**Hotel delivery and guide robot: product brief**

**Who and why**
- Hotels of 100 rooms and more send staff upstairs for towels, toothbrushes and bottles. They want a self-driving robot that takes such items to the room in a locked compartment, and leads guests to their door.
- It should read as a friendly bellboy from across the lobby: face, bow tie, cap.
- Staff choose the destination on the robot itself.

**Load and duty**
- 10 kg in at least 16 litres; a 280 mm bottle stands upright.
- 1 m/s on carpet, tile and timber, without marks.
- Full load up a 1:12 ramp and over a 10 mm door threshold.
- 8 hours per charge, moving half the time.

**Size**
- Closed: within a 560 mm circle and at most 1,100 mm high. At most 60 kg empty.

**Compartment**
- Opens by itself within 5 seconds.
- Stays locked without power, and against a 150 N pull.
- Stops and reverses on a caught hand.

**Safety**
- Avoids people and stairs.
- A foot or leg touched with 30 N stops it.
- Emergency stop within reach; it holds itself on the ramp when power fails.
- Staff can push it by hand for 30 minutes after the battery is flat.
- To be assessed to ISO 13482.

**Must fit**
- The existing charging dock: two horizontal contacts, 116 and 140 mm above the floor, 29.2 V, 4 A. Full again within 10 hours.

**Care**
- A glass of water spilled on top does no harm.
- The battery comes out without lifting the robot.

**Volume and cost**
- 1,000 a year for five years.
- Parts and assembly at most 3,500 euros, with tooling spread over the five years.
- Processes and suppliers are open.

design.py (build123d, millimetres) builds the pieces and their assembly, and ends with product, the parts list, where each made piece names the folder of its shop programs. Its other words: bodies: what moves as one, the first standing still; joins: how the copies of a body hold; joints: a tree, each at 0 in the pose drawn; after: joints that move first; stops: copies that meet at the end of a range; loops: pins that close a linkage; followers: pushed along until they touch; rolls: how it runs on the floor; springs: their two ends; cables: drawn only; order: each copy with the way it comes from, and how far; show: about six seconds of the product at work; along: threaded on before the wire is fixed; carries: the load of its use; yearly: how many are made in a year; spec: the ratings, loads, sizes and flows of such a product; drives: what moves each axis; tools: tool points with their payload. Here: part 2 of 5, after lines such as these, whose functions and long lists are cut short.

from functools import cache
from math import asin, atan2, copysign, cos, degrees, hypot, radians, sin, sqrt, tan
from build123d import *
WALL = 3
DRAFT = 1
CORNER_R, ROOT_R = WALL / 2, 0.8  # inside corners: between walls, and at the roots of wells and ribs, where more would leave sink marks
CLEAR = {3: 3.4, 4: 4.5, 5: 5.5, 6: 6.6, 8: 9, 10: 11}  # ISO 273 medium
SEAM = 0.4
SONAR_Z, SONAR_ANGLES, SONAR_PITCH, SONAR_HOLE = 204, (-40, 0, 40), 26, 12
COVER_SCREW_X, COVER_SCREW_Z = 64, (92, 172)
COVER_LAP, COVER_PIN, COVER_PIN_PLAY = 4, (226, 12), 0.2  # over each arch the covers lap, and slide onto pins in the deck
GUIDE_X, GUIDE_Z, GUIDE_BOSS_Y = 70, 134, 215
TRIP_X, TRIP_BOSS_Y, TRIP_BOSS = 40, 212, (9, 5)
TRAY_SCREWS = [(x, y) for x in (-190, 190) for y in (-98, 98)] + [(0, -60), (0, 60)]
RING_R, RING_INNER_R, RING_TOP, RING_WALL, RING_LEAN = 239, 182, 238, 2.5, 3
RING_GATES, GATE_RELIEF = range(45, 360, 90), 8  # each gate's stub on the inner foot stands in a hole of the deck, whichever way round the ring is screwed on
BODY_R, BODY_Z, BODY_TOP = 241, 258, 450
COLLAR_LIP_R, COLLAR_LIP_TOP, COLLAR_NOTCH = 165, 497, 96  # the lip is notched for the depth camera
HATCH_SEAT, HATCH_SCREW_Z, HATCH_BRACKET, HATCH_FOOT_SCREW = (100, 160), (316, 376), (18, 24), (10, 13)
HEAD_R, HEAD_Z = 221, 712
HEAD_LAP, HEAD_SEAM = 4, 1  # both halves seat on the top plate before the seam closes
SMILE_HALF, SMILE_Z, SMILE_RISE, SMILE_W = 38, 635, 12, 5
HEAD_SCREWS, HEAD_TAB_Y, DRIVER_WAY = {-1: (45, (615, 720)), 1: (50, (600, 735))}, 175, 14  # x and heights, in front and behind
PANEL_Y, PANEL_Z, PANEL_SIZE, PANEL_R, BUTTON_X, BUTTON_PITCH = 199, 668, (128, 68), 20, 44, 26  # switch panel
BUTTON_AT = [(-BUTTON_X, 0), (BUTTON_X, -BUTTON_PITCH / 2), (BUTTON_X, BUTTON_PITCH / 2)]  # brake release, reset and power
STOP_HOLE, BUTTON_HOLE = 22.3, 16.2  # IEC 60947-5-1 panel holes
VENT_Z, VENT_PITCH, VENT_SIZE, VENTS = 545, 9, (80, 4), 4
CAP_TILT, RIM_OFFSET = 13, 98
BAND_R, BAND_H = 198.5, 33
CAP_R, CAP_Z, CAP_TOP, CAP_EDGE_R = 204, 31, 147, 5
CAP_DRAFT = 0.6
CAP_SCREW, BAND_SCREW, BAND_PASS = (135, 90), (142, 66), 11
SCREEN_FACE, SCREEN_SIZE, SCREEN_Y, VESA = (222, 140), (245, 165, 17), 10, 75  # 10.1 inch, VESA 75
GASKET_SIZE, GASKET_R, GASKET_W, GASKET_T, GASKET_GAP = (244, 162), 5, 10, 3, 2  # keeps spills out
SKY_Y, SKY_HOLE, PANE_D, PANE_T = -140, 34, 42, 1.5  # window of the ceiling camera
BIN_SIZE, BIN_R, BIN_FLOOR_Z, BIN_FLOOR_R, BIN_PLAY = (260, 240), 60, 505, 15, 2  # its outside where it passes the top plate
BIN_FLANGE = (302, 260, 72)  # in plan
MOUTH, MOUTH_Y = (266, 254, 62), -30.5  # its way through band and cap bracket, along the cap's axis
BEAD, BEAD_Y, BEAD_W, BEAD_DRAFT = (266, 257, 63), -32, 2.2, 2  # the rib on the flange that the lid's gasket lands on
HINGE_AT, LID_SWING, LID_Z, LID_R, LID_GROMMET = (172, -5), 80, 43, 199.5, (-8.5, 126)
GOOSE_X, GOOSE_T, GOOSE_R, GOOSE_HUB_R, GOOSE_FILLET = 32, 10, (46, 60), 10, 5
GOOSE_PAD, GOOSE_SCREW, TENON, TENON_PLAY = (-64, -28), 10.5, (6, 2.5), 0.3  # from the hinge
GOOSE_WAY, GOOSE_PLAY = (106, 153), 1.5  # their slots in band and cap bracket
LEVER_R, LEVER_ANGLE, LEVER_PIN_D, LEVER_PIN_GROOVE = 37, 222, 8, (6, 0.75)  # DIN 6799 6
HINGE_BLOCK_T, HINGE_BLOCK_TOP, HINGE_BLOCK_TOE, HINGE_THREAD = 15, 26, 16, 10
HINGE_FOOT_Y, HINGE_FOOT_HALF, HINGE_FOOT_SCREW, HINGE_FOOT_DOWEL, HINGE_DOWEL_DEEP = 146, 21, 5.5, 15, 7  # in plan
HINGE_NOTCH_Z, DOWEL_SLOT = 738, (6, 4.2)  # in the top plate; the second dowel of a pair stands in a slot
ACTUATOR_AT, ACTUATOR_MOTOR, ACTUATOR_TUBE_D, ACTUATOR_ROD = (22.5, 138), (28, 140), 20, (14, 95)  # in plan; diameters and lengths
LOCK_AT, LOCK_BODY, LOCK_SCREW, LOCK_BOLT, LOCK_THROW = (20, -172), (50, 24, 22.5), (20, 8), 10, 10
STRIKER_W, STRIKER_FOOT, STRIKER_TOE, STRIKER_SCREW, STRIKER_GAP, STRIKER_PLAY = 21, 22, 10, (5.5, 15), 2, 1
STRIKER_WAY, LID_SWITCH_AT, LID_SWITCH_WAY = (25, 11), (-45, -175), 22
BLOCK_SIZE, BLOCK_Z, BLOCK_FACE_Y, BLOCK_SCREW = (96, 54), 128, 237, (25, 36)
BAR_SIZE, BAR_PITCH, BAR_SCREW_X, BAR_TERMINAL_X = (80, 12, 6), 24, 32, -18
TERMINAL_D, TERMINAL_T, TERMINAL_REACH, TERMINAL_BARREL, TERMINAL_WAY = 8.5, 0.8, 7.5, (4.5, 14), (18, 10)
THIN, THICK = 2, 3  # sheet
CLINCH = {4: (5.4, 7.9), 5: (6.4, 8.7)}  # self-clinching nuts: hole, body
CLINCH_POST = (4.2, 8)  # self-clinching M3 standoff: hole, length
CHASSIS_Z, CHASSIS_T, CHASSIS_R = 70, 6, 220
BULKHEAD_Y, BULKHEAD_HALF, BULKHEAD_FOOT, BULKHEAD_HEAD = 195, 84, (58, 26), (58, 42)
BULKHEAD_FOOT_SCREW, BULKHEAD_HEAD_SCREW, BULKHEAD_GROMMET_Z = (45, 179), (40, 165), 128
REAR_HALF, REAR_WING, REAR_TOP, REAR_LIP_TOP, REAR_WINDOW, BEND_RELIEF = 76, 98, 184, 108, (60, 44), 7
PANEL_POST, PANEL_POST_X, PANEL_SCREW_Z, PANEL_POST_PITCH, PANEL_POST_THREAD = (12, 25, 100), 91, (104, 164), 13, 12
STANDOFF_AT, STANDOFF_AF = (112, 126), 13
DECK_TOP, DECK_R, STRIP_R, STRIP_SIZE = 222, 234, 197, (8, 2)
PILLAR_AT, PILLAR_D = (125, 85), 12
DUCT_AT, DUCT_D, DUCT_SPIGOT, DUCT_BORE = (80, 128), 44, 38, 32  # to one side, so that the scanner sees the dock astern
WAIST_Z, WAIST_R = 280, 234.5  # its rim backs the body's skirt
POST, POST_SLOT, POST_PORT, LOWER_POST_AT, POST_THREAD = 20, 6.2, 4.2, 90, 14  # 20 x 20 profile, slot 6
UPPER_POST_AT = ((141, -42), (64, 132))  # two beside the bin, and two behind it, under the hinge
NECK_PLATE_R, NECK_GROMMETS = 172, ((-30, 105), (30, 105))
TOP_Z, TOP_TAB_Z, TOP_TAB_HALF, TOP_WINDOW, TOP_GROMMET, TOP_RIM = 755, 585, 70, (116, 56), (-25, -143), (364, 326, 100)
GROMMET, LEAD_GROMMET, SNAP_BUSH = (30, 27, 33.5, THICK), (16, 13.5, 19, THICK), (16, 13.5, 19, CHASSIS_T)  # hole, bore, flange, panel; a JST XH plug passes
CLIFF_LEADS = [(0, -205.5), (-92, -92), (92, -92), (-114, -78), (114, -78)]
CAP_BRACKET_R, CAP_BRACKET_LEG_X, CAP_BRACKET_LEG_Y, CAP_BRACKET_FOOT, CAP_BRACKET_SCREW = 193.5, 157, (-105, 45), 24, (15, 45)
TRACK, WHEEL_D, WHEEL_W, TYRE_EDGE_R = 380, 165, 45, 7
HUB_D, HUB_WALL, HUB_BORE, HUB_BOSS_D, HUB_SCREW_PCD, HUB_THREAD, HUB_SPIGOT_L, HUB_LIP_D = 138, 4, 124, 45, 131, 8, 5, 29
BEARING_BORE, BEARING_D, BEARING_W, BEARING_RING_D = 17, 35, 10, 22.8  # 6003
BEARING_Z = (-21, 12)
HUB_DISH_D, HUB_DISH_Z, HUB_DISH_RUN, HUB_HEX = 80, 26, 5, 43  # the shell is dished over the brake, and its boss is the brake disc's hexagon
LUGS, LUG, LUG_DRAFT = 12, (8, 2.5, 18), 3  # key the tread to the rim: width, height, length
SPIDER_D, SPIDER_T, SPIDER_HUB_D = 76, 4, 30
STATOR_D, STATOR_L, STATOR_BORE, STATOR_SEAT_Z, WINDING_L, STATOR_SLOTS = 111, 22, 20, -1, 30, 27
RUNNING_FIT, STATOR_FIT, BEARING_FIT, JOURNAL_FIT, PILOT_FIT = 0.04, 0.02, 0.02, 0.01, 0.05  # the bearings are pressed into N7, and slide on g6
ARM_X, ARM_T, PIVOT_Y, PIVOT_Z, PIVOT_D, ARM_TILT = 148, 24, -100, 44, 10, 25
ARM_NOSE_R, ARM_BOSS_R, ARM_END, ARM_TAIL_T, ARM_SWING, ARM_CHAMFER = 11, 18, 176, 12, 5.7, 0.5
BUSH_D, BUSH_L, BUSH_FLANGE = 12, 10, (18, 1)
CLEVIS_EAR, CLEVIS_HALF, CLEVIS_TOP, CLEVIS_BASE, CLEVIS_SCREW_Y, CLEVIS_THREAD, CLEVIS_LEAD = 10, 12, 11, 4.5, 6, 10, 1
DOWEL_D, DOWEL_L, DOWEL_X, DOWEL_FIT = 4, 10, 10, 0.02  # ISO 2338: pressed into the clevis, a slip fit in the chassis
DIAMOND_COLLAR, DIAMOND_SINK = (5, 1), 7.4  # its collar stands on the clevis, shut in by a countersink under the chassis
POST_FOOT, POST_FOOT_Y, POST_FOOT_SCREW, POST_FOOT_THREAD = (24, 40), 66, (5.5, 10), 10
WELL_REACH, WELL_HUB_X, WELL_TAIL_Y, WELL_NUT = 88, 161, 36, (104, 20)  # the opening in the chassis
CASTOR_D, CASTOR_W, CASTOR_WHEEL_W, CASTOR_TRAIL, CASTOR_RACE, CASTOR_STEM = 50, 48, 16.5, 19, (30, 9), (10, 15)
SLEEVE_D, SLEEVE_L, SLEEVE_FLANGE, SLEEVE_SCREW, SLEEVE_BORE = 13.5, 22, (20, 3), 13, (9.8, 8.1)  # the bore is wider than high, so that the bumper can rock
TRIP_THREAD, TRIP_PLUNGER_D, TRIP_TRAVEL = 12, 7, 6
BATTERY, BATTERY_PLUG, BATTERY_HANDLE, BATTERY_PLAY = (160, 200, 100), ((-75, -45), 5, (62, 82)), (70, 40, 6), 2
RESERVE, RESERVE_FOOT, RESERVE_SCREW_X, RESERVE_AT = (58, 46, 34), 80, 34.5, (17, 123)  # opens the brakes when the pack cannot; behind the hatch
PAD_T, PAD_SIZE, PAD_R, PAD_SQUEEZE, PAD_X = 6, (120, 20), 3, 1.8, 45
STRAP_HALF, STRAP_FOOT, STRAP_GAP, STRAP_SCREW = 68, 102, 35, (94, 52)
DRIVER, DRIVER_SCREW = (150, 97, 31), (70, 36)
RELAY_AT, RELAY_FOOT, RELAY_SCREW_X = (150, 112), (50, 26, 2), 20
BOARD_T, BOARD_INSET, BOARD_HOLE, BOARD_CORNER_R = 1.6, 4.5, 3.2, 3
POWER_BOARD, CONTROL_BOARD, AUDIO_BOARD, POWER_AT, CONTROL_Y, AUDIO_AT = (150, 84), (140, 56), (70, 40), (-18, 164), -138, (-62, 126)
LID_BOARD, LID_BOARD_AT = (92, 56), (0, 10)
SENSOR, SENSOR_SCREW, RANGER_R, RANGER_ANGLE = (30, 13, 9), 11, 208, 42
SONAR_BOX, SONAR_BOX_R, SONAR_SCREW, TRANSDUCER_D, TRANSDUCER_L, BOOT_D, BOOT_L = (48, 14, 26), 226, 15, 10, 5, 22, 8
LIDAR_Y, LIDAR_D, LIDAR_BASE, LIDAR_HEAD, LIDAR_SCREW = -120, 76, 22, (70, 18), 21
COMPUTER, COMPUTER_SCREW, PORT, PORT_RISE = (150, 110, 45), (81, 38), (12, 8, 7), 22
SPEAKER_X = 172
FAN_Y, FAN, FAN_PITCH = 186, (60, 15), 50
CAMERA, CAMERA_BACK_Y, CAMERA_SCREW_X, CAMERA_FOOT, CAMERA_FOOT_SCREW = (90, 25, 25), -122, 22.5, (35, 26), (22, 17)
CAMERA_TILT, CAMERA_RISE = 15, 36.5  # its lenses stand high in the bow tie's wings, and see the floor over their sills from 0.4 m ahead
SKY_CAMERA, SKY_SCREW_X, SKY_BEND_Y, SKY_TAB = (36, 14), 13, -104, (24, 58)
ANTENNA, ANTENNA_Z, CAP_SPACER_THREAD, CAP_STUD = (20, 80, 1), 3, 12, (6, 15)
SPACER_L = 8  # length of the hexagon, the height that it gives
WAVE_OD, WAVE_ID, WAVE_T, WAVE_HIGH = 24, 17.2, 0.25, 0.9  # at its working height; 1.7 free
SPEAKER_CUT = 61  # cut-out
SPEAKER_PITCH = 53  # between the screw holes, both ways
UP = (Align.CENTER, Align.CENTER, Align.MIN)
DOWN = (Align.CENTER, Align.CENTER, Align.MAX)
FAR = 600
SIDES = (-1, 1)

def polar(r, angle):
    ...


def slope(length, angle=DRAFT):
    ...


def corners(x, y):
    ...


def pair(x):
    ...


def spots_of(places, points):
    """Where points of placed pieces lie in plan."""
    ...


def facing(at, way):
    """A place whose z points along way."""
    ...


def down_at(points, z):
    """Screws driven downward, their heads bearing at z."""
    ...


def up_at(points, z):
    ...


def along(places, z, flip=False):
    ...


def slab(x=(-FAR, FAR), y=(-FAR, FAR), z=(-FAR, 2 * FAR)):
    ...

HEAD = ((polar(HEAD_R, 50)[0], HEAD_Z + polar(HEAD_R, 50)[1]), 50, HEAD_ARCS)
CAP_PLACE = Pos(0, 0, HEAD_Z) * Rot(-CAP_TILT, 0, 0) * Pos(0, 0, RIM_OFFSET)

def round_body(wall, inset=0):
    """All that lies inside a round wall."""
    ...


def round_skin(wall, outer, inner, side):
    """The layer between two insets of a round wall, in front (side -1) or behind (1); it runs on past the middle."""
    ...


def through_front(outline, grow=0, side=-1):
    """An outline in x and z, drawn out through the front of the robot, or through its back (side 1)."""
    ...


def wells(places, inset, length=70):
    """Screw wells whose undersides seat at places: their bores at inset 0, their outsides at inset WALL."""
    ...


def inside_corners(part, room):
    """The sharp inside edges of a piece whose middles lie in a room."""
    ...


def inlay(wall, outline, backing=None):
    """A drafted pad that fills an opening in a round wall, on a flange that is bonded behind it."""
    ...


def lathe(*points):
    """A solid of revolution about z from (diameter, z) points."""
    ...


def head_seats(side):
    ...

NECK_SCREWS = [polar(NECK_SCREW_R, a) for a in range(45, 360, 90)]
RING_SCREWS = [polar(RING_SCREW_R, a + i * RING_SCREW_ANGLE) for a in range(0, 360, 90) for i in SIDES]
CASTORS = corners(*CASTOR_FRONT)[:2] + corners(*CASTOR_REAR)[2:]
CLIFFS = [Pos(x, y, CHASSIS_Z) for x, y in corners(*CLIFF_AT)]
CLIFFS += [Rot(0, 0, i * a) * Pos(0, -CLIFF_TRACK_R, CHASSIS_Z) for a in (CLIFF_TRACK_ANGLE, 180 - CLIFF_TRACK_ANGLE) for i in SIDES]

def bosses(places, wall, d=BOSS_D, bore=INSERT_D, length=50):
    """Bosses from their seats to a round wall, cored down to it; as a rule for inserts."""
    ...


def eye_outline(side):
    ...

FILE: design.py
def smile_outline():
    with BuildSketch() as outline:
        SlotArc(Edge.make_three_point_arc((-SMILE_HALF, SMILE_Z + SMILE_RISE), (0, SMILE_Z), (SMILE_HALF, SMILE_Z + SMILE_RISE)), SMILE_W)
    return outline.sketch


def over_rim():
    return CAP_PLACE * slab(z=(-SEAM, FAR))


def make_head_front():
    with BuildPart() as shell:
        add(round_skin(HEAD, 0, WALL, -1))
        add(slab(y=(-FAR, HEAD_LAP)), mode=Mode.INTERSECT)
        add(over_rim(), mode=Mode.SUBTRACT)
        add((round_skin(HEAD, -1, WALL / 2 + 0.1, -1) + under_neck()) & slab(y=(-HEAD_SEAM / 2, FAR)), mode=Mode.SUBTRACT)
        add(bosses(head_seats(-1), HEAD))
        for outline in (eye_outline(-1), eye_outline(1), smile_outline()):
            add(through_front(outline), mode=Mode.SUBTRACT)
    return shell.part


def under_neck():
    return slab(z=(0, COLLAR_LIP_TOP))


def panel_pocket(inset):
    """The recess for the buttons."""
    with BuildPart() as pocket:
        with BuildSketch(Plane(facing((0, PANEL_Y - inset, PANEL_Z), (0, 1, 0)))):
            RectangleRounded(PANEL_SIZE[0] + 2 * inset, PANEL_SIZE[1] + 2 * inset, PANEL_R + inset)
        extrude(amount=40, taper=-5)
    return pocket.part


def make_head_rear():
    with BuildPart() as shell:
        add(round_skin(HEAD, 0, WALL, 1))
        add(slab(y=(HEAD_SEAM / 2, FAR)), mode=Mode.INTERSECT)
        add(over_rim(), mode=Mode.SUBTRACT)
        add(round_skin(HEAD, WALL / 2 - 0.1, WALL + 1, 1) & slab(y=(-FAR, HEAD_LAP + HEAD_SEAM), z=(COLLAR_LIP_TOP - 1, 2 * FAR)), mode=Mode.SUBTRACT)
        add((wells(head_seats(1), WALL) + panel_pocket(WALL)) & round_body(HEAD, WALL / 2))
        add(panel_pocket(0), mode=Mode.SUBTRACT)
        fillet(inside_corners(shell.part, slab(y=(HEAD_TAB_Y, FAR))), CORNER_R)
        add(wells(head_seats(1), 0), mode=Mode.SUBTRACT)
        with Locations(*head_seats(1)):
            Cylinder(CLEAR[4] / 2, 4 * WALL, mode=Mode.SUBTRACT)
        with BuildSketch(Plane.XZ):
            with Locations((0, PANEL_Z)):
                Circle(STOP_HOLE / 2)
                with Locations(*BUTTON_AT):
                    Circle(BUTTON_HOLE / 2)
            with Locations((0, VENT_Z)):
                with GridLocations(0, VENT_PITCH, 1, VENTS):
                    SlotOverall(*VENT_SIZE)
        extrude(amount=-FAR / 2, mode=Mode.SUBTRACT)
    return shell.part


def make_eye_left():
    return inlay(HEAD, eye_outline(1))


def make_eye_right():
    with BuildPart() as eye:
        add(mirror(make_eye_left(), Plane.YZ, mode=Mode.PRIVATE))
    return eye.part


def make_smile():
    return inlay(HEAD, smile_outline())


def cup(radius, low, top, edge_r, inset):
    """A round cup that is open below: its outside at inset 0, its room at inset WALL."""
    with BuildPart() as body:
        with Locations((0, 0, low - inset)):
            Cone(radius - inset, radius - inset - slope(top - low, CAP_DRAFT), top - low, align=UP)
        fillet(body.edges().filter_by(GeomType.CIRCLE).sort_by(Axis.Z)[-1], edge_r - inset)
    return body.part


HINGE_PLACE = CAP_PLACE * Pos(0, *HINGE_AT)
HINGE = HINGE_PLACE.position
HINGE_GAP = 2 * (GOOSE_X + BUSH_FLANGE[1]) + GOOSE_T + 0.6
HINGE_BLOCK_X = (HINGE_GAP + HINGE_BLOCK_T) / 2
HINGE_TIES = [(x, HINGE_AT[0] + GOOSE_HUB_R - HINGE_BLOCK_TOP / 2) for x, _ in pair(HINGE_BLOCK_X)]
BAND_HOLES = [(x, MOUTH_Y + y) for x, y in corners(*BAND_SCREW)]
BAND_SEATS = [CAP_PLACE * Pos(x, y, 0) for x, y in BAND_HOLES]
STRIKER_AT = (LOCK_AT[0] - LOCK_BODY[0] / 2 - STRIKER_GAP - STRIKER_W / 2, LOCK_AT[1])


def lid_ways():
    """What band and cap bracket leave open for the bin, the striker and the hinge arms; the lid's cables pass beside the right arm."""
    outer, inner = [GOOSE_X + i * (GOOSE_T / 2 + GOOSE_PLAY) for i in (1, -1)]
    with BuildSketch() as ways:
        with Locations((0, MOUTH_Y)):
            RectangleRounded(*MOUTH)
        with Locations(STRIKER_AT):
            RectangleRounded(*STRIKER_WAY, CORNER_R)
        for x0, x1 in ((-outer, LID_GROMMET[0]), (inner, outer)):
            with Locations((x0, GOOSE_WAY[0])):
                RectangleRounded(x1 - x0, GOOSE_WAY[1] - GOOSE_WAY[0], CORNER_R, align=Align.MIN)
    return ways.sketch


def make_band():
    with BuildPart() as band:
        add(cup(BAND_R, 0, BAND_H, WALL + 1, 0))
        add(cup(BAND_R, 0, BAND_H, WALL + 1, WALL), mode=Mode.SUBTRACT)
        with BuildSketch():
            add(lid_ways())
            add(holes((CLEAR[4], BAND_HOLES), (BAND_PASS, HINGE_TIES), (LID_SWITCH_WAY, [LID_SWITCH_AT])))
        extrude(amount=BAND_H, mode=Mode.SUBTRACT)
    return band.part


def grown(outline, by):
    """The sizes of a rounded rectangle that is larger all round."""
    width, depth, radius = outline
    return width + 2 * by, depth + 2 * by, radius + by


@cache
def bin_body(inset):
    """The bin's outside at inset 0, its room at inset WALL; both run on past the flange."""
    floor = BIN_FLOOR_Z + inset
    with BuildPart() as body:
        with BuildSketch(Plane.XY.offset(floor)):
            RectangleRounded(*grown((*BIN_SIZE, BIN_R), -inset - slope(TOP_Z - floor)))
        extrude(amount=2 * HEAD_R, taper=-DRAFT)
        fillet(body.edges().group_by(Axis.Z)[0], BIN_FLOOR_R - inset)
    return body.part


def bead(inset, draft):
    """One flank of the rib on the bin's flange; it stands upright, along the mould's pull."""
    crest = LID_Z - GASKET_GAP
    with BuildPart() as flank:
        for drop in (0, crest - BAND_H - WALL / 2):
            with BuildSketch(Plane(CAP_PLACE * Pos(0, BEAD_Y + slope(drop, CAP_TILT), crest - drop))):
                RectangleRounded(*grown(BEAD, slope(drop, draft) - inset))
        loft(ruled=True)
    return flank.part


def make_bin(drilled=True):
    with BuildPart() as tub:
        with BuildSketch(Plane.XY.offset(TOP_Z)):
            RectangleRounded(*BIN_FLANGE)
        extrude(amount=HEAD_R)
        split(bisect_by=Plane(CAP_PLACE).offset(BAND_H))
        add(bin_body(0))
        split(bisect_by=Plane(CAP_PLACE).offset(BAND_H + WALL), keep=Keep.BOTTOM)
        seat = tub.faces().filter_by(Plane(CAP_PLACE)).sort_by(CAP_PLACE.z_axis)[0]
        fillet(seat.inner_wires()[0].edges(), ROOT_R)
        add(bead(0, BEAD_DRAFT) - bead(BEAD_W, -BEAD_DRAFT))
        fillet(tub.edges(Select.NEW), ROOT_R)
        add(bin_body(WALL), mode=Mode.SUBTRACT)
        if drilled:
            with Locations(*along(BAND_SEATS, BAND_H)):
                Cylinder(CLEAR[4] / 2, 4 * WALL, mode=Mode.SUBTRACT)
    return tub.part


LID_GASKET = grown(BEAD, round((GASKET_W - BEAD_W) / 2))


def make_lid_gasket():
    with BuildPart() as gasket:
        with BuildSketch():
            RectangleRounded(*LID_GASKET)
            RectangleRounded(*grown(LID_GASKET, -GASKET_W), mode=Mode.SUBTRACT)
        extrude(amount=GASKET_T)
    return gasket.part


SCREEN_PLATE_TOP = CAP_TOP - WALL - GASKET_GAP - SCREEN_SIZE[2]
CAP_WELLS = [Pos(x, y, SCREEN_PLATE_TOP) for x, y in corners(*CAP_SCREW)]


def make_cap():
    with BuildPart() as cap:
        add(cup(CAP_R, CAP_Z, CAP_TOP, CAP_EDGE_R, 0))
        add(cup(CAP_R, CAP_Z, CAP_TOP, CAP_EDGE_R, WALL), mode=Mode.SUBTRACT)
        add(wells(CAP_WELLS, WALL, CAP_TOP - SCREEN_PLATE_TOP - WALL / 2))
        add(wells(CAP_WELLS, 0), mode=Mode.SUBTRACT)
        with Locations(*CAP_WELLS):
            Cylinder(CLEAR[4] / 2, 4 * WALL, mode=Mode.SUBTRACT)
        with BuildSketch(Plane.XY.offset(CAP_TOP)):
            with Locations((0, SCREEN_Y)):
                RectangleRounded(SCREEN_FACE[0] + 1, SCREEN_FACE[1] + 1, 4.5)
            with Locations((0, SKY_Y)):
                Circle(SKY_HOLE / 2)
        extrude(amount=-WALL, mode=Mode.SUBTRACT)
        with Locations((0, SKY_Y, CAP_TOP)):
            Cylinder(PANE_D / 2 + SEAM / 2, PANE_T, align=DOWN, mode=Mode.SUBTRACT)
    return cap.part


def make_screen_gasket():
    with BuildPart() as gasket:
        with BuildSketch():
            RectangleRounded(*GASKET_SIZE, GASKET_R)
            RectangleRounded(GASKET_SIZE[0] - 2 * GASKET_W, GASKET_SIZE[1] - 2 * GASKET_W, GASKET_R, mode=Mode.SUBTRACT)
        extrude(amount=GASKET_T)
    return gasket.part


def make_sky_pane():
    with BuildPart() as pane:
        Cylinder(PANE_D / 2, PANE_T, align=UP)
    return pane.part


BLOCK_H = BLOCK_FACE_Y - BULKHEAD_Y


def block_body(inset):
    with BuildPart() as body:
        with BuildSketch(Plane.XY.offset(BLOCK_H - inset)):
            RectangleRounded(BLOCK_SIZE[0] - 1 - 2 * inset, BLOCK_SIZE[1] - 1 - 2 * inset, 7 - inset)
        extrude(amount=-BLOCK_H, taper=-DRAFT)
    return body.part


def make_contact_block():
    with BuildPart() as block:
        with BuildSketch():
            RectangleRounded(2 * BLOCK_SCREW[0] + 14, 2 * BLOCK_SCREW[1] + 14, 7)
            with Locations(*corners(*BLOCK_SCREW)):
                Circle(CLEAR[4] / 2, mode=Mode.SUBTRACT)
        extrude(amount=WALL)
        add(block_body(0))
        add(block_body(WALL), mode=Mode.SUBTRACT)
        fillet(inside_corners(block.part, slab(z=(WALL, BLOCK_H))), CORNER_R)
        fillet(block.edges().group_by(Axis.Z)[-1], CORNER_R + WALL)
        with Locations(*[(x, y, BLOCK_H) for x, y in corners(BAR_SCREW_X, BAR_PITCH / 2)]):
            Hole(CLEAR[4] / 2, WALL)
        with BuildSketch(Plane.XY.offset(BLOCK_H)):  # each lead's terminal lies on the bar itself
            with Locations(*[(BAR_TERMINAL_X + TERMINAL_REACH / 2 - 1, j * BAR_PITCH / 2) for j in SIDES]):
                SlotOverall(*TERMINAL_WAY)
        extrude(amount=-WALL, mode=Mode.SUBTRACT)
    return block.part


def make_contact_bar():
    with BuildPart() as bar:
        Box(*BAR_SIZE, align=UP)
        with Locations(*pair(BAR_SCREW_X), (BAR_TERMINAL_X, 0)):
            Hole(4 / 2)
    return bar.part


# ---------------------------------------------------------------- frame

CHASSIS_TOP = CHASSIS_Z + CHASSIS_T
DECK_Z = DECK_TOP - THICK
WAIST_TOP = WAIST_Z + THICK
NECK_TOP = BODY_TOP - WALL
NECK_Z = NECK_TOP - THICK
AXLE_Z = WHEEL_D / 2
CLEVIS_GAP = ARM_T + 2 * BUSH_FLANGE[1] + 0.2
CLEVIS_W = CLEVIS_GAP + 2 * CLEVIS_EAR
BATTERY_Z = CHASSIS_TOP + THIN
STRAP_TOP = BATTERY_Z + BATTERY[2] + PAD_T - PAD_SQUEEZE + THIN
REAR_LIP_Y = BATTERY[1] / 2 + PAD_T - PAD_SQUEEZE


def board_holes(size):
    return corners(size[0] / 2 - BOARD_INSET, size[1] / 2 - BOARD_INSET)


POWER_PLACE = Pos(*POWER_AT, DECK_TOP - CLINCH_POST[1]) * Rot(180, 0, 0)  # it hangs under the deck, clear of the battery's way out
CONTROL_PLACE = Pos(0, CONTROL_Y, CHASSIS_TOP + SPACER_L)
AUDIO_PLACE = Pos(*AUDIO_AT, WAIST_Z + CLINCH_POST[1])
LID_BOARD_PLACE = Pos(*LID_BOARD_AT, NECK_Z + CLINCH_POST[1])
LID_BOARD_HOLES = spots_of([LID_BOARD_PLACE], board_holes(LID_BOARD))
POWER_HOLES = spots_of([POWER_PLACE], board_holes(POWER_BOARD))
CONTROL_HOLES = spots_of([CONTROL_PLACE], board_holes(CONTROL_BOARD))
AUDIO_HOLES = spots_of([AUDIO_PLACE], board_holes(AUDIO_BOARD))
RESERVE_PLACE = Pos(*RESERVE_AT, WAIST_TOP)
RESERVE_HOLES = spots_of([RESERVE_PLACE], pair(RESERVE_SCREW_X))
RANGERS = [Rot(0, 0, i * RANGER_ANGLE) * Pos(0, -RANGER_R, CHASSIS_TOP) for i in SIDES]
RANGER_HOLES = spots_of(RANGERS, pair(SENSOR_SCREW))
CLIFF_HOLES = spots_of(CLIFFS, pair(SENSOR_SCREW))
RELAY_HOLES = [(i * RELAY_AT[0] + dx, RELAY_AT[1]) for i in SIDES for dx, _ in pair(RELAY_SCREW_X)]
CLEVIS_HOLES = corners((CLEVIS_GAP + CLEVIS_EAR) / 2, CLEVIS_SCREW_Y)
PIVOTS = [Pos(i * ARM_X, PIVOT_Y, PIVOT_Z) for i in SIDES]
CLEVIS_SCREWS, DOWELS = spots_of(PIVOTS, CLEVIS_HOLES), spots_of(PIVOTS, pair(DOWEL_X))
ACTUATOR_FOOT = Pos(*ACTUATOR_AT, NECK_TOP + CHASSIS_Z - PIVOT_Z)  # in a third clevis
UPPER_POSTS = [(i * x, y) for x, y in UPPER_POST_AT for i in SIDES]

POST_FEET = [Pos(i * ARM_X, POST_FOOT_Y, CHASSIS_TOP) for i in SIDES]
POST_FOOT_HOLES = corners(*POST_FOOT_SCREW)[2:]
PANEL_POSTS = [Pos(i * PANEL_POST_X, BULKHEAD_Y - THICK - PANEL_POST[1] / 2, CHASSIS_TOP) for i in SIDES]
PANEL_POST_HOLES = [(0, j * PANEL_POST_PITCH / 2) for j in SIDES]
FOOTINGS = spots_of(POST_FEET, POST_FOOT_HOLES) + spots_of(PANEL_POSTS, PANEL_POST_HOLES)
PANEL_HOLES = [(x, z) for z in PANEL_SCREW_Z for x, _ in pair(PANEL_POST_X)]
SONARS = [Rot(0, 0, a) * Pos(0, -SONAR_BOX_R, DECK_Z) for a in SONAR_ANGLES]
RECEIVER_PLACE = Rot(0, 0, 180) * Pos(0, -SONAR_BOX_R, DECK_Z)
SONAR_HOLES = spots_of(SONARS + [RECEIVER_PLACE], pair(SONAR_SCREW))
LIDAR_HOLES = [(x, LIDAR_Y + y) for x, y in corners(LIDAR_SCREW, LIDAR_SCREW)]
SPEAKER_HOLES = [(i * SPEAKER_X + x, y) for i in SIDES for x, y in corners(SPEAKER_PITCH / 2, SPEAKER_PITCH / 2)]
FAN_HOLES = [(x, FAN_Y + y) for x, y in corners(FAN_PITCH / 2, FAN_PITCH / 2)]
CAMERA_FOOT_HOLES = [(x, CAMERA_BACK_Y + CAMERA_FOOT_SCREW[1]) for x, _ in pair(CAMERA_FOOT_SCREW[0])]
LIGHT_TAIL, LIGHT_LEAD = [polar(r, 219) for r in (STRIP_R, STRIP_R + 20)]
FRONT_FEET, DECK_TIES = corners(*BULKHEAD_FOOT_SCREW)[:2], corners(*BULKHEAD_HEAD_SCREW)[:2]
HATCH_FOOT_HOLES = [(i * HATCH_SEAT[0] + x, HATCH_SEAT[1] + HATCH_FOOT_SCREW[1]) for i in SIDES for x, _ in pair(HATCH_FOOT_SCREW[0])]
COVER_HOLES = [(x, z) for z in COVER_SCREW_Z for x, _ in pair(COVER_SCREW_X)]
SLEEVE_HOLES = [(x, GUIDE_Z + j * SLEEVE_SCREW) for x, _ in pair(GUIDE_X) for j in SIDES]


def holes(*rows):
    """A sketch of round holes from (diameter, points) rows; a tapped hole has its thread's diameter."""
    with BuildSketch() as sketch:
        for d, points in rows:
            with Locations(*points):
                Circle(d / 2)
    return sketch.sketch


def grille(radius, pitch=8, width=4):
    with BuildSketch() as sketch:
        for k in range(-int(radius / pitch), int(radius / pitch) + 1):
            with Locations((0, k * pitch)):
                SlotOverall(2 * round(sqrt(radius ** 2 - (k * pitch) ** 2)), width)
    return sketch.sketch


def folded(points, t):
    """The section of bent sheet, t thick, from the corners of its middle line; the inner radius is t."""
    with BuildLine() as middle:
        FilletPolyline(*points, radius=1.5 * t)
    with BuildSketch() as section:
        trace(middle.line, line_width=t)
    return section.sketch


def make_chassis(countersunk=True):
    with BuildSketch() as well:  # room for a wheel, its arm, the axle's nut and the motor cable
        arm, (nut, half) = ARM_X - ARM_T / 2 - 4, WELL_NUT
        Polygon((FAR, -WELL_REACH), (FAR, WELL_REACH), (WELL_HUB_X, WELL_REACH), (WELL_HUB_X, WELL_TAIL_Y), (arm, WELL_TAIL_Y), (arm, half), (nut, half), (nut, -half),
                (arm, -half), (arm, -WELL_REACH), align=None)
        fillet(well.vertices(), 3)
    with BuildPart() as plate:
        with BuildSketch():
            Circle(CHASSIS_R)
            add(well.sketch, mode=Mode.SUBTRACT)
            add(mirror(well.sketch, Plane.YZ, mode=Mode.PRIVATE), mode=Mode.SUBTRACT)
            add(holes((CASTOR_STEM[0], CASTORS), (CLEAR[6], corners(*STANDOFF_AT)), (CLEAR[5], CLEVIS_SCREWS + FRONT_FEET + FOOTINGS), (DOWEL_D + DOWEL_FIT, DOWELS),
                      (5, corners(*STRAP_SCREW)), (4, TRAY_SCREWS + RELAY_HOLES), (3, CONTROL_HOLES + RANGER_HOLES + CLIFF_HOLES), (SNAP_BUSH[0], CLIFF_LEADS)), mode=Mode.SUBTRACT)
        extrude(amount=CHASSIS_T)
        if countersunk:
            with Locations(*up_at(DOWELS[1::2], 0)):
                CounterSinkHole((DOWEL_D + DOWEL_FIT) / 2, DIAMOND_SINK / 2, CHASSIS_T, 90)
    return plate.part


def make_bulkhead():
    """Carries front cover and bumper. Its web's outer face lies on y = 0, its flanges point to +y."""
    t, height = THICK, DECK_Z - CHASSIS_TOP
    with BuildPart() as bulkhead:
        with BuildSketch(Plane.YZ):
            add(folded([(BULKHEAD_FOOT[1], t / 2), (t / 2, t / 2), (t / 2, height - t / 2), (BULKHEAD_HEAD[1], height - t / 2)], t))
        extrude(amount=BULKHEAD_HALF, both=True)
        for i in SIDES:
            add(slab(x=(i * BULKHEAD_HEAD[0], i * FAR), z=(height - 22, FAR)), mode=Mode.SUBTRACT)
            add(slab(x=(i * BULKHEAD_FOOT[0], i * FAR), z=(-FAR, BEND_RELIEF)), mode=Mode.SUBTRACT)
        with BuildSketch(Plane.XZ):
            with Locations((0, -CHASSIS_TOP)):
                add(holes((CLINCH[4][0], COVER_HOLES), (3, SLEEVE_HOLES), (SLEEVE_D + 0.4, [(x, GUIDE_Z) for x, _ in pair(GUIDE_X)]),
                          (TRIP_THREAD + 0.4, [(x, GUIDE_Z) for x, _ in pair(TRIP_X)]), (GROMMET[0], [(0, BULKHEAD_GROMMET_Z)])))
        extrude(amount=-t, mode=Mode.SUBTRACT)
        with Locations(*[(x, y + BULKHEAD_Y, z) for points, z in ((FRONT_FEET, t), (DECK_TIES, height)) for x, y in points]):
            Cylinder(CLINCH[5][0] / 2, t, align=DOWN, mode=Mode.SUBTRACT)
    return bulkhead.part


def make_rear_panel():
    """Stands on z = 0. It carries rear cover and contact block, and its lip shuts the battery in; four screws from behind free it."""
    t, web, lip = THICK, BULKHEAD_Y - THICK / 2, REAR_LIP_Y + THICK / 2
    with BuildPart() as panel:
        with BuildSketch(Plane.YZ):
            add(folded([(lip, REAR_LIP_TOP - CHASSIS_TOP), (lip, t / 2), (web, t / 2), (web, REAR_TOP - CHASSIS_TOP)], t))
        extrude(amount=REAR_HALF, both=True)
        add(slab((-REAR_WING, REAR_WING), (BULKHEAD_Y - t, BULKHEAD_Y), (BEND_RELIEF, REAR_TOP - CHASSIS_TOP)))
        with BuildSketch(Plane.XZ.offset(-BULKHEAD_Y)):
            with Locations((0, -CHASSIS_TOP)):
                add(holes((CLINCH[4][0], COVER_HOLES + [(x, BLOCK_Z + z) for x, z in corners(*BLOCK_SCREW)]), (CLEAR[5], PANEL_HOLES)))
            with Locations((0, BLOCK_Z - CHASSIS_TOP)):
                RectangleRounded(*REAR_WINDOW, 6)
        extrude(amount=t, mode=Mode.SUBTRACT)
    return panel.part


PANEL_POST_TAPS = up_at(PANEL_POST_HOLES, 0) + [facing((0, PANEL_POST[1] / 2, z - CHASSIS_TOP), (0, 1, 0)) for z in PANEL_SCREW_Z]


def make_panel_post():
    with BuildPart() as bar:
        Box(*PANEL_POST, align=UP)
        with Locations(*PANEL_POST_TAPS):
            add(blind_thread(5, PANEL_POST_THREAD), mode=Mode.SUBTRACT)
    return bar.part


def make_hatch_bracket():
    """Its upright's rear face lies on y = 0; its foot points backward."""
    t, (half, foot) = THICK, HATCH_BRACKET
    with BuildPart() as bracket:
        with BuildSketch(Plane.YZ):
            add(folded([(foot, t / 2), (-t / 2, t / 2), (-t / 2, HATCH_SCREW_Z[1] - WAIST_TOP + 10)], t))
        extrude(amount=half, both=True)
        with BuildSketch(Plane.XZ):
            add(holes((CLINCH[4][0], [(0, z - WAIST_TOP) for z in HATCH_SCREW_Z])))
        extrude(amount=t, mode=Mode.SUBTRACT)
        extrude(holes((CLEAR[3], [(x, HATCH_FOOT_SCREW[1]) for x, _ in pair(HATCH_FOOT_SCREW[0])])), amount=t, mode=Mode.SUBTRACT)
    return bracket.part


def tap_drill(d):
    return {3: 2.5, 4: 3.3, 5: 4.2, 6: 5, 8: 6.8, 10: 8.5}[d]


def blind_thread(d, depth):
    """A tapped hole down from z = 0, with its drilled end."""
    drill = tap_drill(d)
    return lathe((0, 0), (d, 0), (d, -depth), (drill, -depth), (drill, -depth - 3), (0, -depth - 3 - drill / 2 / tan(radians(59))))


STANDOFF_L, PILLAR_L, STANDOFF_THREAD = DECK_Z - CHASSIS_TOP, WAIST_Z - DECK_TOP, 16


def make_standoff():
    with BuildPart() as standoff:
        with BuildSketch():
            RegularPolygon(STANDOFF_AF / 2, 6, major_radius=False)
        extrude(amount=STANDOFF_L)
        with Locations(Pos(0, 0, STANDOFF_L), Rot(180, 0, 0)):
            add(blind_thread(6, STANDOFF_THREAD), mode=Mode.SUBTRACT)
    return standoff.part


def make_pillar():
    with BuildPart() as pillar:
        Cylinder(PILLAR_D / 2, PILLAR_L, align=UP)
        chamfer(pillar.edges().filter_by(GeomType.CIRCLE), 0.5)
        with Locations(Pos(0, 0, PILLAR_L), Rot(180, 0, 0)):
            add(blind_thread(6, STANDOFF_THREAD), mode=Mode.SUBTRACT)
    return pillar.part


def make_deck():
    with BuildPart() as plate:
        with BuildSketch():
            Circle(DECK_R)
            add(holes((CLEAR[6], corners(*STANDOFF_AT) + corners(*PILLAR_AT)), (CLEAR[5], DECK_TIES), (CLEAR[3], SONAR_HOLES),
                      (3.9, RING_SCREWS), (CLINCH_POST[0], corners(*COVER_PIN) + POWER_HOLES), (DUCT_SPIGOT + 0.3, [DUCT_AT]), (LEAD_GROMMET[0], [LIGHT_LEAD]),
                      (GATE_RELIEF, [polar(RING_INNER_R + RING_WALL / 2, a) for a in RING_GATES])), mode=Mode.SUBTRACT)
        extrude(amount=THICK)
    return plate.part


def duct_profile():
    low, high, c = -THICK + 0.5, PILLAR_L + THICK - 0.5, 0.5
    return [(DUCT_BORE + 2, low), (DUCT_SPIGOT - 2 * c, low), (DUCT_SPIGOT, low + c), (DUCT_SPIGOT, 0), (DUCT_D, 0), (DUCT_D, PILLAR_L), (DUCT_SPIGOT, PILLAR_L),
            (DUCT_SPIGOT, high - c), (DUCT_SPIGOT - 2 * c, high), (DUCT_BORE + 2, high), (DUCT_BORE, high - 1), (DUCT_BORE, low + 1)]


def make_cable_duct():
    return lathe(*duct_profile())


def make_waist_plate():
    with BuildPart() as plate:
        with BuildSketch():
            Circle(WAIST_R)
            add(holes((CLEAR[6], corners(*PILLAR_AT)), (CLEAR[5], corners(LOWER_POST_AT, LOWER_POST_AT)), (CLEAR[3], LIDAR_HOLES),
                      (CLINCH[4][0], corners(*COMPUTER_SCREW) + FAN_HOLES + RESERVE_HOLES), (CLINCH_POST[0], AUDIO_HOLES), (3, SPEAKER_HOLES + HATCH_FOOT_HOLES),
                      (DUCT_SPIGOT + 0.3, [DUCT_AT]), (16, [(0, LIDAR_Y)]), (SPEAKER_CUT, pair(SPEAKER_X))), mode=Mode.SUBTRACT)
            with Locations((0, FAN_Y)):
                add(grille(27), mode=Mode.SUBTRACT)
        extrude(amount=THICK)
    return plate.part


def post_section():
    half, lip = POST / 2, 1.8
    slot = [(POST_SLOT / 2, half + 1), (POST_SLOT / 2, half - lip), (5.5, half - lip), (5.5, 6.6), (2.9, 4)]
    with BuildSketch() as section:
        RectangleRounded(POST, POST, 1.5)
        with PolarLocations(0, 4):
            Polygon(*[(-x, y) for x, y in slot], *slot[::-1], align=None, mode=Mode.SUBTRACT)
        fillet([v for v in section.vertices() if min(abs(v.X), abs(v.Y)) < half - 2], 0.4)
        Circle(POST_PORT / 2, mode=Mode.SUBTRACT)
    return section.sketch


def post(length):
    with BuildPart() as profile:
        extrude(post_section(), amount=length)
        with Locations(Pos(0, 0, length), Rot(180, 0, 0)):
            Cylinder(5 / 2, POST_THREAD, align=DOWN, mode=Mode.SUBTRACT)
    return profile.part


LOWER_POST_L, UPPER_POST_L = NECK_Z - WAIST_TOP, TOP_Z - NECK_TOP


def make_lower_post():
    return post(LOWER_POST_L)


def make_upper_post():
    return post(UPPER_POST_L)


def make_neck_plate():
    dowel, slot = spots_of([ACTUATOR_FOOT], pair(DOWEL_X))
    with BuildPart() as plate:
        with BuildSketch():
            Circle(NECK_PLATE_R)
            add(holes((CLEAR[5], corners(LOWER_POST_AT, LOWER_POST_AT) + UPPER_POSTS + spots_of([ACTUATOR_FOOT], CLEVIS_HOLES)), (CLINCH[4][0], NECK_SCREWS + CAMERA_FOOT_HOLES),
                      (CLINCH_POST[0], LID_BOARD_HOLES), (DOWEL_SLOT[1], [dowel]),
                      (GROMMET[0], NECK_GROMMETS), (50, pair(100))), mode=Mode.SUBTRACT)  # the large holes let the cooling air rise
            with Locations(slot):
                SlotOverall(*DOWEL_SLOT, mode=Mode.SUBTRACT)
        extrude(amount=THICK)
    return plate.part


CAMERA_SEAT = Rot(CAMERA_TILT, 0, 0) * facing((0, 0, CAMERA_RISE), (0, -1, 0))


def make_camera_bracket():
    """Its upright leans forward; that front face runs through y = 0 at the foot."""
    t, (half, foot) = THIN, CAMERA_FOOT
    knee, top = t / 2 * tan(radians(45 - CAMERA_TILT / 2)), (CAMERA_SEAT * Pos(0, CAMERA[1] / 2, -t / 2)).position
    with BuildPart() as bracket:
        with BuildSketch(Plane.YZ):
            add(folded([(foot, t / 2), (knee, t / 2), (top.Y, top.Z)], t))
        extrude(amount=half, both=True)
        with BuildSketch(Plane(CAMERA_SEAT)):
            add(holes((CLEAR[3], pair(CAMERA_SCREW_X)), (14, [(0, 0)])))
        extrude(amount=-t, mode=Mode.SUBTRACT)
        with BuildSketch():
            add(holes((CLEAR[4], [(x, y - CAMERA_BACK_Y) for x, y in CAMERA_FOOT_HOLES])))
        extrude(amount=t, mode=Mode.SUBTRACT)
    return bracket.part


def cap_point(x, y, z):
    return (CAP_PLACE * Pos(x, y, z)).position


CAP_BRACKET_Z = BAND_H - WALL - THICK  # its underside, along the cap's axis
CAP_BRACKET_TOP = Plane(Pos(0, 0, -TOP_Z - THICK) * CAP_PLACE * Pos(0, 0, CAP_BRACKET_Z))
CAP_BRACKET_HEELS = [knee.Y - slope(knee.Z - 2 * THICK, CAP_TILT) for knee in [CAP_BRACKET_TOP.from_local_coords((0, y)) for y in CAP_BRACKET_LEG_Y]]
CAP_BRACKET_HOLES = [(x, sum(CAP_BRACKET_HEELS) / 2 + y) for x, y in corners(CAP_BRACKET_LEG_X + CAP_BRACKET_SCREW[0], CAP_BRACKET_SCREW[1])]
HINGE_FEET = [Pos(x, HINGE_FOOT_Y, TOP_Z + THICK) for x, _ in pair(HINGE_BLOCK_X)]
HINGE_FOOT_HOLES, HINGE_FOOT_DOWELS = [[(0, j * y) for j in SIDES] for y in (HINGE_FOOT_SCREW, HINGE_FOOT_DOWEL)]
HINGE_DOWELS = spots_of(HINGE_FEET, HINGE_FOOT_DOWELS)
LOCK_HOLES = corners(*LOCK_SCREW)[::3]


def make_top_plate():
    """A frame round the bin. Its underside lies on z = 0; the head's halves are screwed to its two legs."""
    t, y, foot = THICK, HEAD_TAB_Y - THICK / 2, TOP_TAB_Z - TOP_Z
    with BuildPart() as plate:
        with BuildSketch(Plane.YZ):
            add(folded([(-y, foot), (-y, t / 2), (y, t / 2), (y, foot)], t))
        extrude(amount=TOP_TAB_HALF, both=True)
        with BuildSketch():
            RectangleRounded(*TOP_RIM)
        extrude(amount=t)
        with BuildSketch():
            RectangleRounded(*grown((*BIN_SIZE, BIN_R), BIN_PLAY))
            add(holes((CLEAR[5], UPPER_POSTS + spots_of(HINGE_FEET, HINGE_FOOT_HOLES)), (CLINCH[4][0], CAP_BRACKET_HOLES), (DOWEL_SLOT[1], HINGE_DOWELS[1::2]), (GROMMET[0], [TOP_GROMMET])))
            with Locations(*HINGE_DOWELS[::2]):
                SlotOverall(*DOWEL_SLOT, rotation=90)
        extrude(amount=t, mode=Mode.SUBTRACT)
        with BuildSketch(Plane.XZ):  # room for the hinge arms
            with Locations((0, HINGE_NOTCH_Z - TOP_Z)):
                RectangleRounded(HINGE_GAP, HINGE_GAP, t, align=(Align.CENTER, Align.MIN))
        extrude(amount=-HEAD_TAB_Y, mode=Mode.SUBTRACT)
        face, back = [[(seat.position.X, seat.position.Z - TOP_Z) for seat in head_seats(j)] for j in SIDES]
        for j, rows in ((-1, [(CLEAR[4], face)]), (1, [(CLINCH[4][0], back), (DRIVER_WAY, face)])):  # the face's screws are driven through the rear leg
            with BuildSketch(Plane.XZ.offset(-j * y)):
                add(holes(*rows))
                with Locations((0, PANEL_Z - TOP_Z)):
                    RectangleRounded(*TOP_WINDOW, 10)
            extrude(amount=t, both=True, mode=Mode.SUBTRACT)
    return plate.part


def make_cap_bracket():
    """A frame round the bin's mouth, which leans with the cap. Its two legs stand on z = 0, and its back lies on the hinge blocks."""
    t, x, (y0, y1), (front, rear) = THICK, CAP_BRACKET_LEG_X, CAP_BRACKET_LEG_Y, CAP_BRACKET_HEELS
    with BuildPart() as bracket:
        with BuildSketch(Plane(CAP_BRACKET_TOP.location * Plane.XZ.offset(-y1).location)):
            add(folded([(-x, -x), (-x, t / 2), (x, t / 2), (x, -x)], t))
        extrude(amount=y1 - y0)
        split(bisect_by=Plane.XY.offset(2 * t))
        with BuildSketch(Plane.XZ.offset(-rear)):
            with Locations((x + 1.5 * t, 2 * t)):  # a foot and its bend
                Circle(2 * t)
                Circle(t, mode=Mode.SUBTRACT)
                Rectangle(2 * t, 2 * t, align=Align.MAX, mode=Mode.INTERSECT)
                with Locations((0, -2 * t)):
                    Rectangle(CAP_BRACKET_FOOT - 1.5 * t, t, align=Align.MIN)
            mirror(about=Plane.YZ)
        extrude(amount=rear - front)
        with BuildSketch(CAP_BRACKET_TOP):
            Circle(CAP_BRACKET_R)
            Rectangle(2 * x - 3 * t, FAR, mode=Mode.INTERSECT)
        extrude(amount=t)
        with BuildSketch(CAP_BRACKET_TOP):
            add(lid_ways())
            add(holes((CLINCH[4][0], BAND_HOLES), (CLEAR[5], HINGE_TIES), (3, spots_of([Pos(*LOCK_AT)], LOCK_HOLES)), (TRIP_THREAD + 0.4, [LID_SWITCH_AT])))
        extrude(amount=t, mode=Mode.SUBTRACT)
        with BuildSketch():
            add(holes((CLEAR[4], CAP_BRACKET_HOLES)))
        extrude(amount=2 * t, both=True, mode=Mode.SUBTRACT)
    return bracket.part


HINGE_ON_FOOT = Pos(0, -HINGE_FOOT_Y, -TOP_Z - THICK) * HINGE_PLACE
HINGE_BLOCK_RISE = CAP_BRACKET_Z - HINGE_AT[1]
HINGE_BLOCK_TAPS = up_at(HINGE_FOOT_HOLES, 0) + [HINGE_ON_FOOT * Pos(0, HINGE_TIES[0][1] - HINGE_AT[0], HINGE_BLOCK_RISE)]


def hinge_block_outline():
    r, rise = GOOSE_HUB_R, HINGE_BLOCK_RISE
    eye, back, rear, front = [tuple((HINGE_ON_FOOT * Pos(0, y, z)).position)[1:] for y, z in ((0, 0), (r, 0), (r, rise), (r - HINGE_BLOCK_TOP, rise))]
    heel = (eye[0] - sqrt(r ** 2 - eye[1] ** 2), 0)
    with BuildSketch() as outline:
        with BuildLine():
            Polyline(back, rear, front, (-HINGE_FOOT_HALF, HINGE_BLOCK_TOE), (-HINGE_FOOT_HALF, 0), heel)
            ThreePointArc(heel, (eye[0], eye[1] - r), back)
        make_face()
    return outline.sketch


def reamed_hole(d, depth):
    """A reamed hole down from z = 0, with its drilled end."""
    drill = d - 0.2
    return lathe((0, 0), (d, 0), (d, -depth), (drill, -depth), (drill, -depth - 0.5), (0, -depth - 0.5 - drill / 2 / tan(radians(59))))


def make_hinge_block():
    """Stands on the top plate, on z = 0; it holds the hinge pin, and carries the back of the cap bracket."""
    with BuildPart() as block:
        with BuildSketch(Plane.YZ):
            add(hinge_block_outline())
            add(holes((PIVOT_D, [tuple(HINGE_ON_FOOT.position)[1:]])), mode=Mode.SUBTRACT)
        extrude(amount=HINGE_BLOCK_T / 2, both=True)
        chamfer([e for e in block.edges().filter_by(GeomType.CIRCLE) if e.is_closed], ARM_CHAMFER)
        with Locations(*HINGE_BLOCK_TAPS):
            add(blind_thread(5, HINGE_THREAD), mode=Mode.SUBTRACT)
        with Locations(*up_at(HINGE_FOOT_DOWELS, 0)):
            add(reamed_hole(DOWEL_D, HINGE_DOWEL_DEEP + 1), mode=Mode.SUBTRACT)
    return block.part


LEVER_AT, GOOSE_RISE, GOOSE_MIDDLE = polar(LEVER_R, LEVER_ANGLE), LID_Z - HINGE_AT[1], sum(GOOSE_PAD) / 2
GOOSE_HOLES = [(0, GOOSE_MIDDLE + j * GOOSE_SCREW) for j in SIDES]
GOOSE_SPOTS = [Pos(x, HINGE_AT[0]) for x, _ in pair(GOOSE_X)]
STRIKER_HOLES = [(x, -STRIKER_SCREW[1]) for x, _ in pair(STRIKER_SCREW[0])]


def hinge_arm_outline():
    (inner, outer), (front, rear), hub, (tenon, high), a = GOOSE_R, GOOSE_PAD, GOOSE_HUB_R, TENON, LEVER_ANGLE
    crook, elbow, throat = polar(inner, a - degrees(asin(hub / inner))), polar(outer, a + degrees(asin(hub / outer))), (rear, sqrt(inner ** 2 - rear ** 2))
    with BuildSketch() as outline:
        with BuildLine():
            ThreePointArc(polar(hub, a - 90), polar(hub, a + 180), polar(hub, a + 90))
            Line(polar(hub, a + 90), elbow)
            RadiusArc(elbow, (-outer, 0), outer)
            Polyline((-outer, 0), (front, GOOSE_RISE), (rear, GOOSE_RISE), throat)
            ThreePointArc(throat, (-inner, 0), crook)
            Line(crook, polar(hub, a - 90))
        make_face()
        for corner in (crook, elbow):
            fillet(outline.vertices().sort_by_distance((*corner, 0))[0], GOOSE_FILLET)
        with Locations((GOOSE_MIDDLE, GOOSE_RISE)):
            Rectangle(tenon, 2 * high)
        chamfer(outline.vertices().group_by(Axis.Y)[-1], ARM_CHAMFER)
    return outline.sketch


def make_hinge_arm():
    """A gooseneck, about the hinge's axis. Its spoke is the actuator's lever, and its tenon locates the lid plate."""
    with BuildPart() as arm:
        with BuildSketch(Plane.YZ):
            add(hinge_arm_outline())
            add(holes((BUSH_D, [(0, 0)]), (LEVER_PIN_D, [LEVER_AT])), mode=Mode.SUBTRACT)
        extrude(amount=GOOSE_T / 2, both=True)
        chamfer([e for e in arm.edges().filter_by(GeomType.CIRCLE) if e.is_closed], ARM_CHAMFER)
        with Locations(*down_at(GOOSE_HOLES, GOOSE_RISE)):
            add(blind_thread(5, HINGE_THREAD), mode=Mode.SUBTRACT)
    return arm.part


def make_lid_plate():
    """Shuts the bin and the cap's underside, and carries cap and screen on four studs."""
    with BuildPart() as plate:
        with BuildSketch():
            Circle(LID_R)
            add(holes((CAP_STUD[0], corners(*CAP_SCREW)), (CLEAR[5], spots_of(GOOSE_SPOTS, GOOSE_HOLES)), (CLEAR[3], spots_of([Pos(*STRIKER_AT)], STRIKER_HOLES)),
                      (GROMMET[0], [LID_GROMMET])), mode=Mode.SUBTRACT)
            with Locations(*spots_of(GOOSE_SPOTS, [(0, GOOSE_MIDDLE)])):
                Rectangle(GOOSE_T + TENON_PLAY, TENON[0] + TENON_PLAY, mode=Mode.SUBTRACT)
        extrude(amount=THICK)
    return plate.part


def make_striker():
    """Hangs from z = 0, its foot forward; its toe hooks under the lock's bolt."""
    t, half = THICK, STRIKER_W / 2
    toe = CAP_BRACKET_Z - (LOCK_BODY[2] + LOCK_BOLT) / 2 - STRIKER_PLAY - LID_Z
    with BuildPart() as striker:
        with BuildSketch(Plane.YZ):
            add(folded([(-STRIKER_FOOT, -t / 2), (0, -t / 2), (0, toe - STRIKER_TOE)], t))
        extrude(amount=half, both=True)
        with BuildSketch(Plane.XZ):
            with Locations((half, toe)):
                RectangleRounded(2 * LOCK_THROW, LOCK_BOLT + STRIKER_PLAY + 2 * STRIKER_GAP, t / 2, align=(Align.CENTER, Align.MIN))
        extrude(amount=t, both=True, mode=Mode.SUBTRACT)
        extrude(holes((3, STRIKER_HOLES)), amount=-t, mode=Mode.SUBTRACT)
    return striker.part


CAP_SPACER_Z = LID_Z + THICK
CAP_SPACER_L = SCREEN_PLATE_TOP - THIN - CAP_SPACER_Z


def make_cap_spacer():
    """Screws onto a stud of the lid plate: M6 below, M4 on top."""
    with BuildPart() as spacer:
        with BuildSketch():
            RegularPolygon(STANDOFF_AF / 2, 6, major_radius=False)
        extrude(amount=CAP_SPACER_L)
        with Locations(Rot(180, 0, 0)):
            add(blind_thread(6, STANDOFF_THREAD), mode=Mode.SUBTRACT)
        with Locations((0, 0, CAP_SPACER_L)):
            add(blind_thread(4, CAP_SPACER_THREAD), mode=Mode.SUBTRACT)
    return spacer.part


SCREEN_HOLES = [(x, SCREEN_Y + y) for x, y in corners(VESA / 2, VESA / 2)]
SCREEN_PLUG = (0, SCREEN_Y)
SKY_REACH = 39  # along the tab, from its bend to the camera
SKY_SEAT = Pos(0, SKY_BEND_Y, -THIN / 2) * Rot(CAP_TILT, 0, 0) * Pos(0, -SKY_REACH, THIN / 2)


def make_screen_plate():
    """Its top face lies on z = 0; its tab is level, so that the ceiling camera looks straight up."""
    t, (half, length) = THIN, SKY_TAB
    dy, dz = polar(length, CAP_TILT)
    with BuildPart() as plate:
        with BuildSketch(Plane.YZ):
            add(folded([(SKY_BEND_Y - dy, -t / 2 - dz), (SKY_BEND_Y, -t / 2), (0, -t / 2)], t))
        extrude(amount=half, both=True)
        with BuildSketch():
            RectangleRounded(2 * CAP_SCREW[0] + 18, 2 * CAP_SCREW[1] + 18, 9)
        extrude(amount=-t)
        with BuildSketch():
            add(holes((CLEAR[4], corners(*CAP_SCREW) + SCREEN_HOLES), (30, [SCREEN_PLUG]), (80, pair(90))))
        extrude(amount=-t, mode=Mode.SUBTRACT)
        with BuildSketch(Plane(SKY_SEAT)):
            add(holes((CLEAR[3], pair(SKY_SCREW_X)), (12, [(0, 0)])))
        extrude(amount=-t, mode=Mode.SUBTRACT)
    return plate.part


def make_battery_tray():
    """The battery slides in from behind, against the lip."""
    t, y = THIN, BATTERY[1] / 2 + THIN / 2
    with BuildPart() as tray:
        with BuildSketch(Plane.YZ):
            add(folded([(-y, 24), (-y, t / 2), (BATTERY[1] / 2, t / 2)], t))
        extrude(amount=BATTERY[0] / 2 - 20, both=True)
        with BuildSketch():
            with GridLocations(0, STRAP_HALF + STRAP_GAP, 1, 2):
                RectangleRounded(2 * STRAP_FOOT, STRAP_HALF - STRAP_GAP, 4)
        extrude(amount=t)
        with BuildSketch():
            add(holes((CLEAR[5], corners(*STRAP_SCREW))))
        extrude(amount=t, mode=Mode.SUBTRACT)
    return tray.part


def make_battery_strap():
    t, x, height = THIN, BATTERY[0] / 2 + BATTERY_PLAY + THIN / 2, STRAP_TOP - CHASSIS_TOP - THIN
    with BuildPart() as strap:
        with BuildSketch(Plane.XZ):
            add(folded([(-STRAP_FOOT, t / 2), (-x, t / 2), (-x, height - t / 2), (x, height - t / 2), (x, t / 2), (STRAP_FOOT, t / 2)], t))
        extrude(amount=STRAP_HALF, both=True)
        with BuildSketch(Plane.YZ):
            RectangleRounded(2 * STRAP_GAP, 2 * (height - 30), 10)
        extrude(amount=STRAP_FOOT, both=True, mode=Mode.SUBTRACT)
        with BuildSketch():
            add(holes((CLEAR[5], corners(*STRAP_SCREW)), (CLINCH[4][0], corners(*DRIVER_SCREW))))
        extrude(amount=height, mode=Mode.SUBTRACT)
    return strap.part


def make_battery_pad():
    with BuildPart() as pad:
        with BuildSketch():
            RectangleRounded(*PAD_SIZE, PAD_R)
        extrude(amount=PAD_T)
    return pad.part


def board(size):
    with BuildPart() as bare:
        with BuildSketch():
            RectangleRounded(*size, BOARD_CORNER_R)
            add(holes((BOARD_HOLE, board_holes(size))), mode=Mode.SUBTRACT)
        extrude(amount=BOARD_T)
    return bare.part

def make_power_board():
    return board(POWER_BOARD)


def make_control_board():
    return board(CONTROL_BOARD)


def make_audio_board():
    return board(AUDIO_BOARD)


def make_lid_board():
    return board(LID_BOARD)


# ---------------------------------------------------------------- hub wheels, suspension and bumper guides

HUB_JOINT_Z = HUB_WALL - WHEEL_W / 2  # where cover and shell meet
HUB_SCREWS = [polar(HUB_SCREW_PCD / 2, a) for a in range(30, 360, 60)]
ARM_FACE_Z = ARM_X + ARM_T / 2 - TRACK / 2
ARM_BACK_Z = ARM_FACE_Z - ARM_T
AXLE_AT = tuple((Rot(-ARM_TILT, 0, 0) * Pos(0, -PIVOT_Y, AXLE_Z - PIVOT_Z)).position)[1:]
HUB_TOP_D = HUB_D - 2 * slope(WHEEL_W / 2 - HUB_JOINT_Z)
HUB_DRUM = [(HUB_TOP_D - 4, WHEEL_W / 2), (HUB_TOP_D + 2 * slope(2), WHEEL_W / 2 - 2)]
SPIDER_Z, SPIDER_END_Z = STATOR_SEAT_Z + SPIDER_T, BEARING_Z[1] - WAVE_HIGH


def hub_shell_profile(stock=0):
    """Die-cast cup; stock is left on the rim, the rotor's seat and the bearing's seat."""
    face, floor, seat, dish = WHEEL_W / 2, WHEEL_W / 2 - HUB_WALL, BEARING_Z[1], HUB_DISH_Z - HUB_WALL
    rim, step, bottom = HUB_JOINT_Z - stock, STATOR_L / 2 - stock, seat + BEARING_W - stock
    bore, pocket, inner = HUB_BORE - 2 * stock, BEARING_D - BEARING_FIT - 2 * stock, HUB_DISH_D - HUB_WALL
    lead, taper = (0, 0.6) if stock else (0.5, 0)
    return [(0, HUB_DISH_Z), (HUB_DISH_D, HUB_DISH_Z), (HUB_DISH_D + 2 * HUB_DISH_RUN, face), *HUB_DRUM, (HUB_D + 2 * slope(stock), rim), (bore + 2 * lead, rim),
            (bore, rim + lead + 0.01 * stock), (bore - taper, step), (HUB_BORE - 5, step), (HUB_BORE - 5.4, floor - 2), (HUB_BORE - 9.4, floor), (inner + 2 * HUB_DISH_RUN, floor),
            (inner, dish), (HUB_HEX - 1, dish), (HUB_HEX - 1, seat), (pocket + 2 * lead, seat), (pocket, seat + lead + 0.01 * stock), (pocket - taper, bottom), (HUB_LIP_D, bottom),
            (HUB_LIP_D - 1, seat + BEARING_W + 1), (0, seat + BEARING_W + 1)]


def lugs(stock=0):
    width, height, length = LUG
    with BuildPart() as keys:
        with BuildSketch(Plane.XY.offset(HUB_JOINT_Z - stock)):
            with PolarLocations(HUB_D / 2, LUGS):
                RectangleRounded(2 * (height + slope(stock, LUG_DRAFT)), width + 2 * slope(stock, LUG_DRAFT), 1.5)
        extrude(amount=length + stock, taper=LUG_DRAFT)
    return keys.part


def hub_shell_blank(stock=0):
    with BuildPart() as shell:
        add(lathe(*hub_shell_profile(stock)))
        add(lugs(stock))
        with BuildSketch(Plane.XY.offset(BEARING_Z[1])):  # carries the brake disc
            RegularPolygon(HUB_HEX / 2, 6, major_radius=False)
        add(extrude(amount=BEARING_W + 1, taper=-DRAFT, mode=Mode.PRIVATE) - Solid.make_cylinder(HUB_HEX / 2 - 1, HUB_DISH_Z))
    return shell.part


def make_hub_shell():
    with BuildPart() as shell:
        add(hub_shell_blank())
        with Locations(*[Pos(x, y, HUB_JOINT_Z) * Rot(180, 0, 0) for x, y in HUB_SCREWS]):
            add(blind_thread(3, HUB_THREAD), mode=Mode.SUBTRACT)
    return shell.part


HUB_SPIGOT_D = HUB_BORE - RUNNING_FIT
GROOVE_Z = HUB_JOINT_Z + 1.5
HUB_BOSS_Z = BEARING_Z[0] + BEARING_W
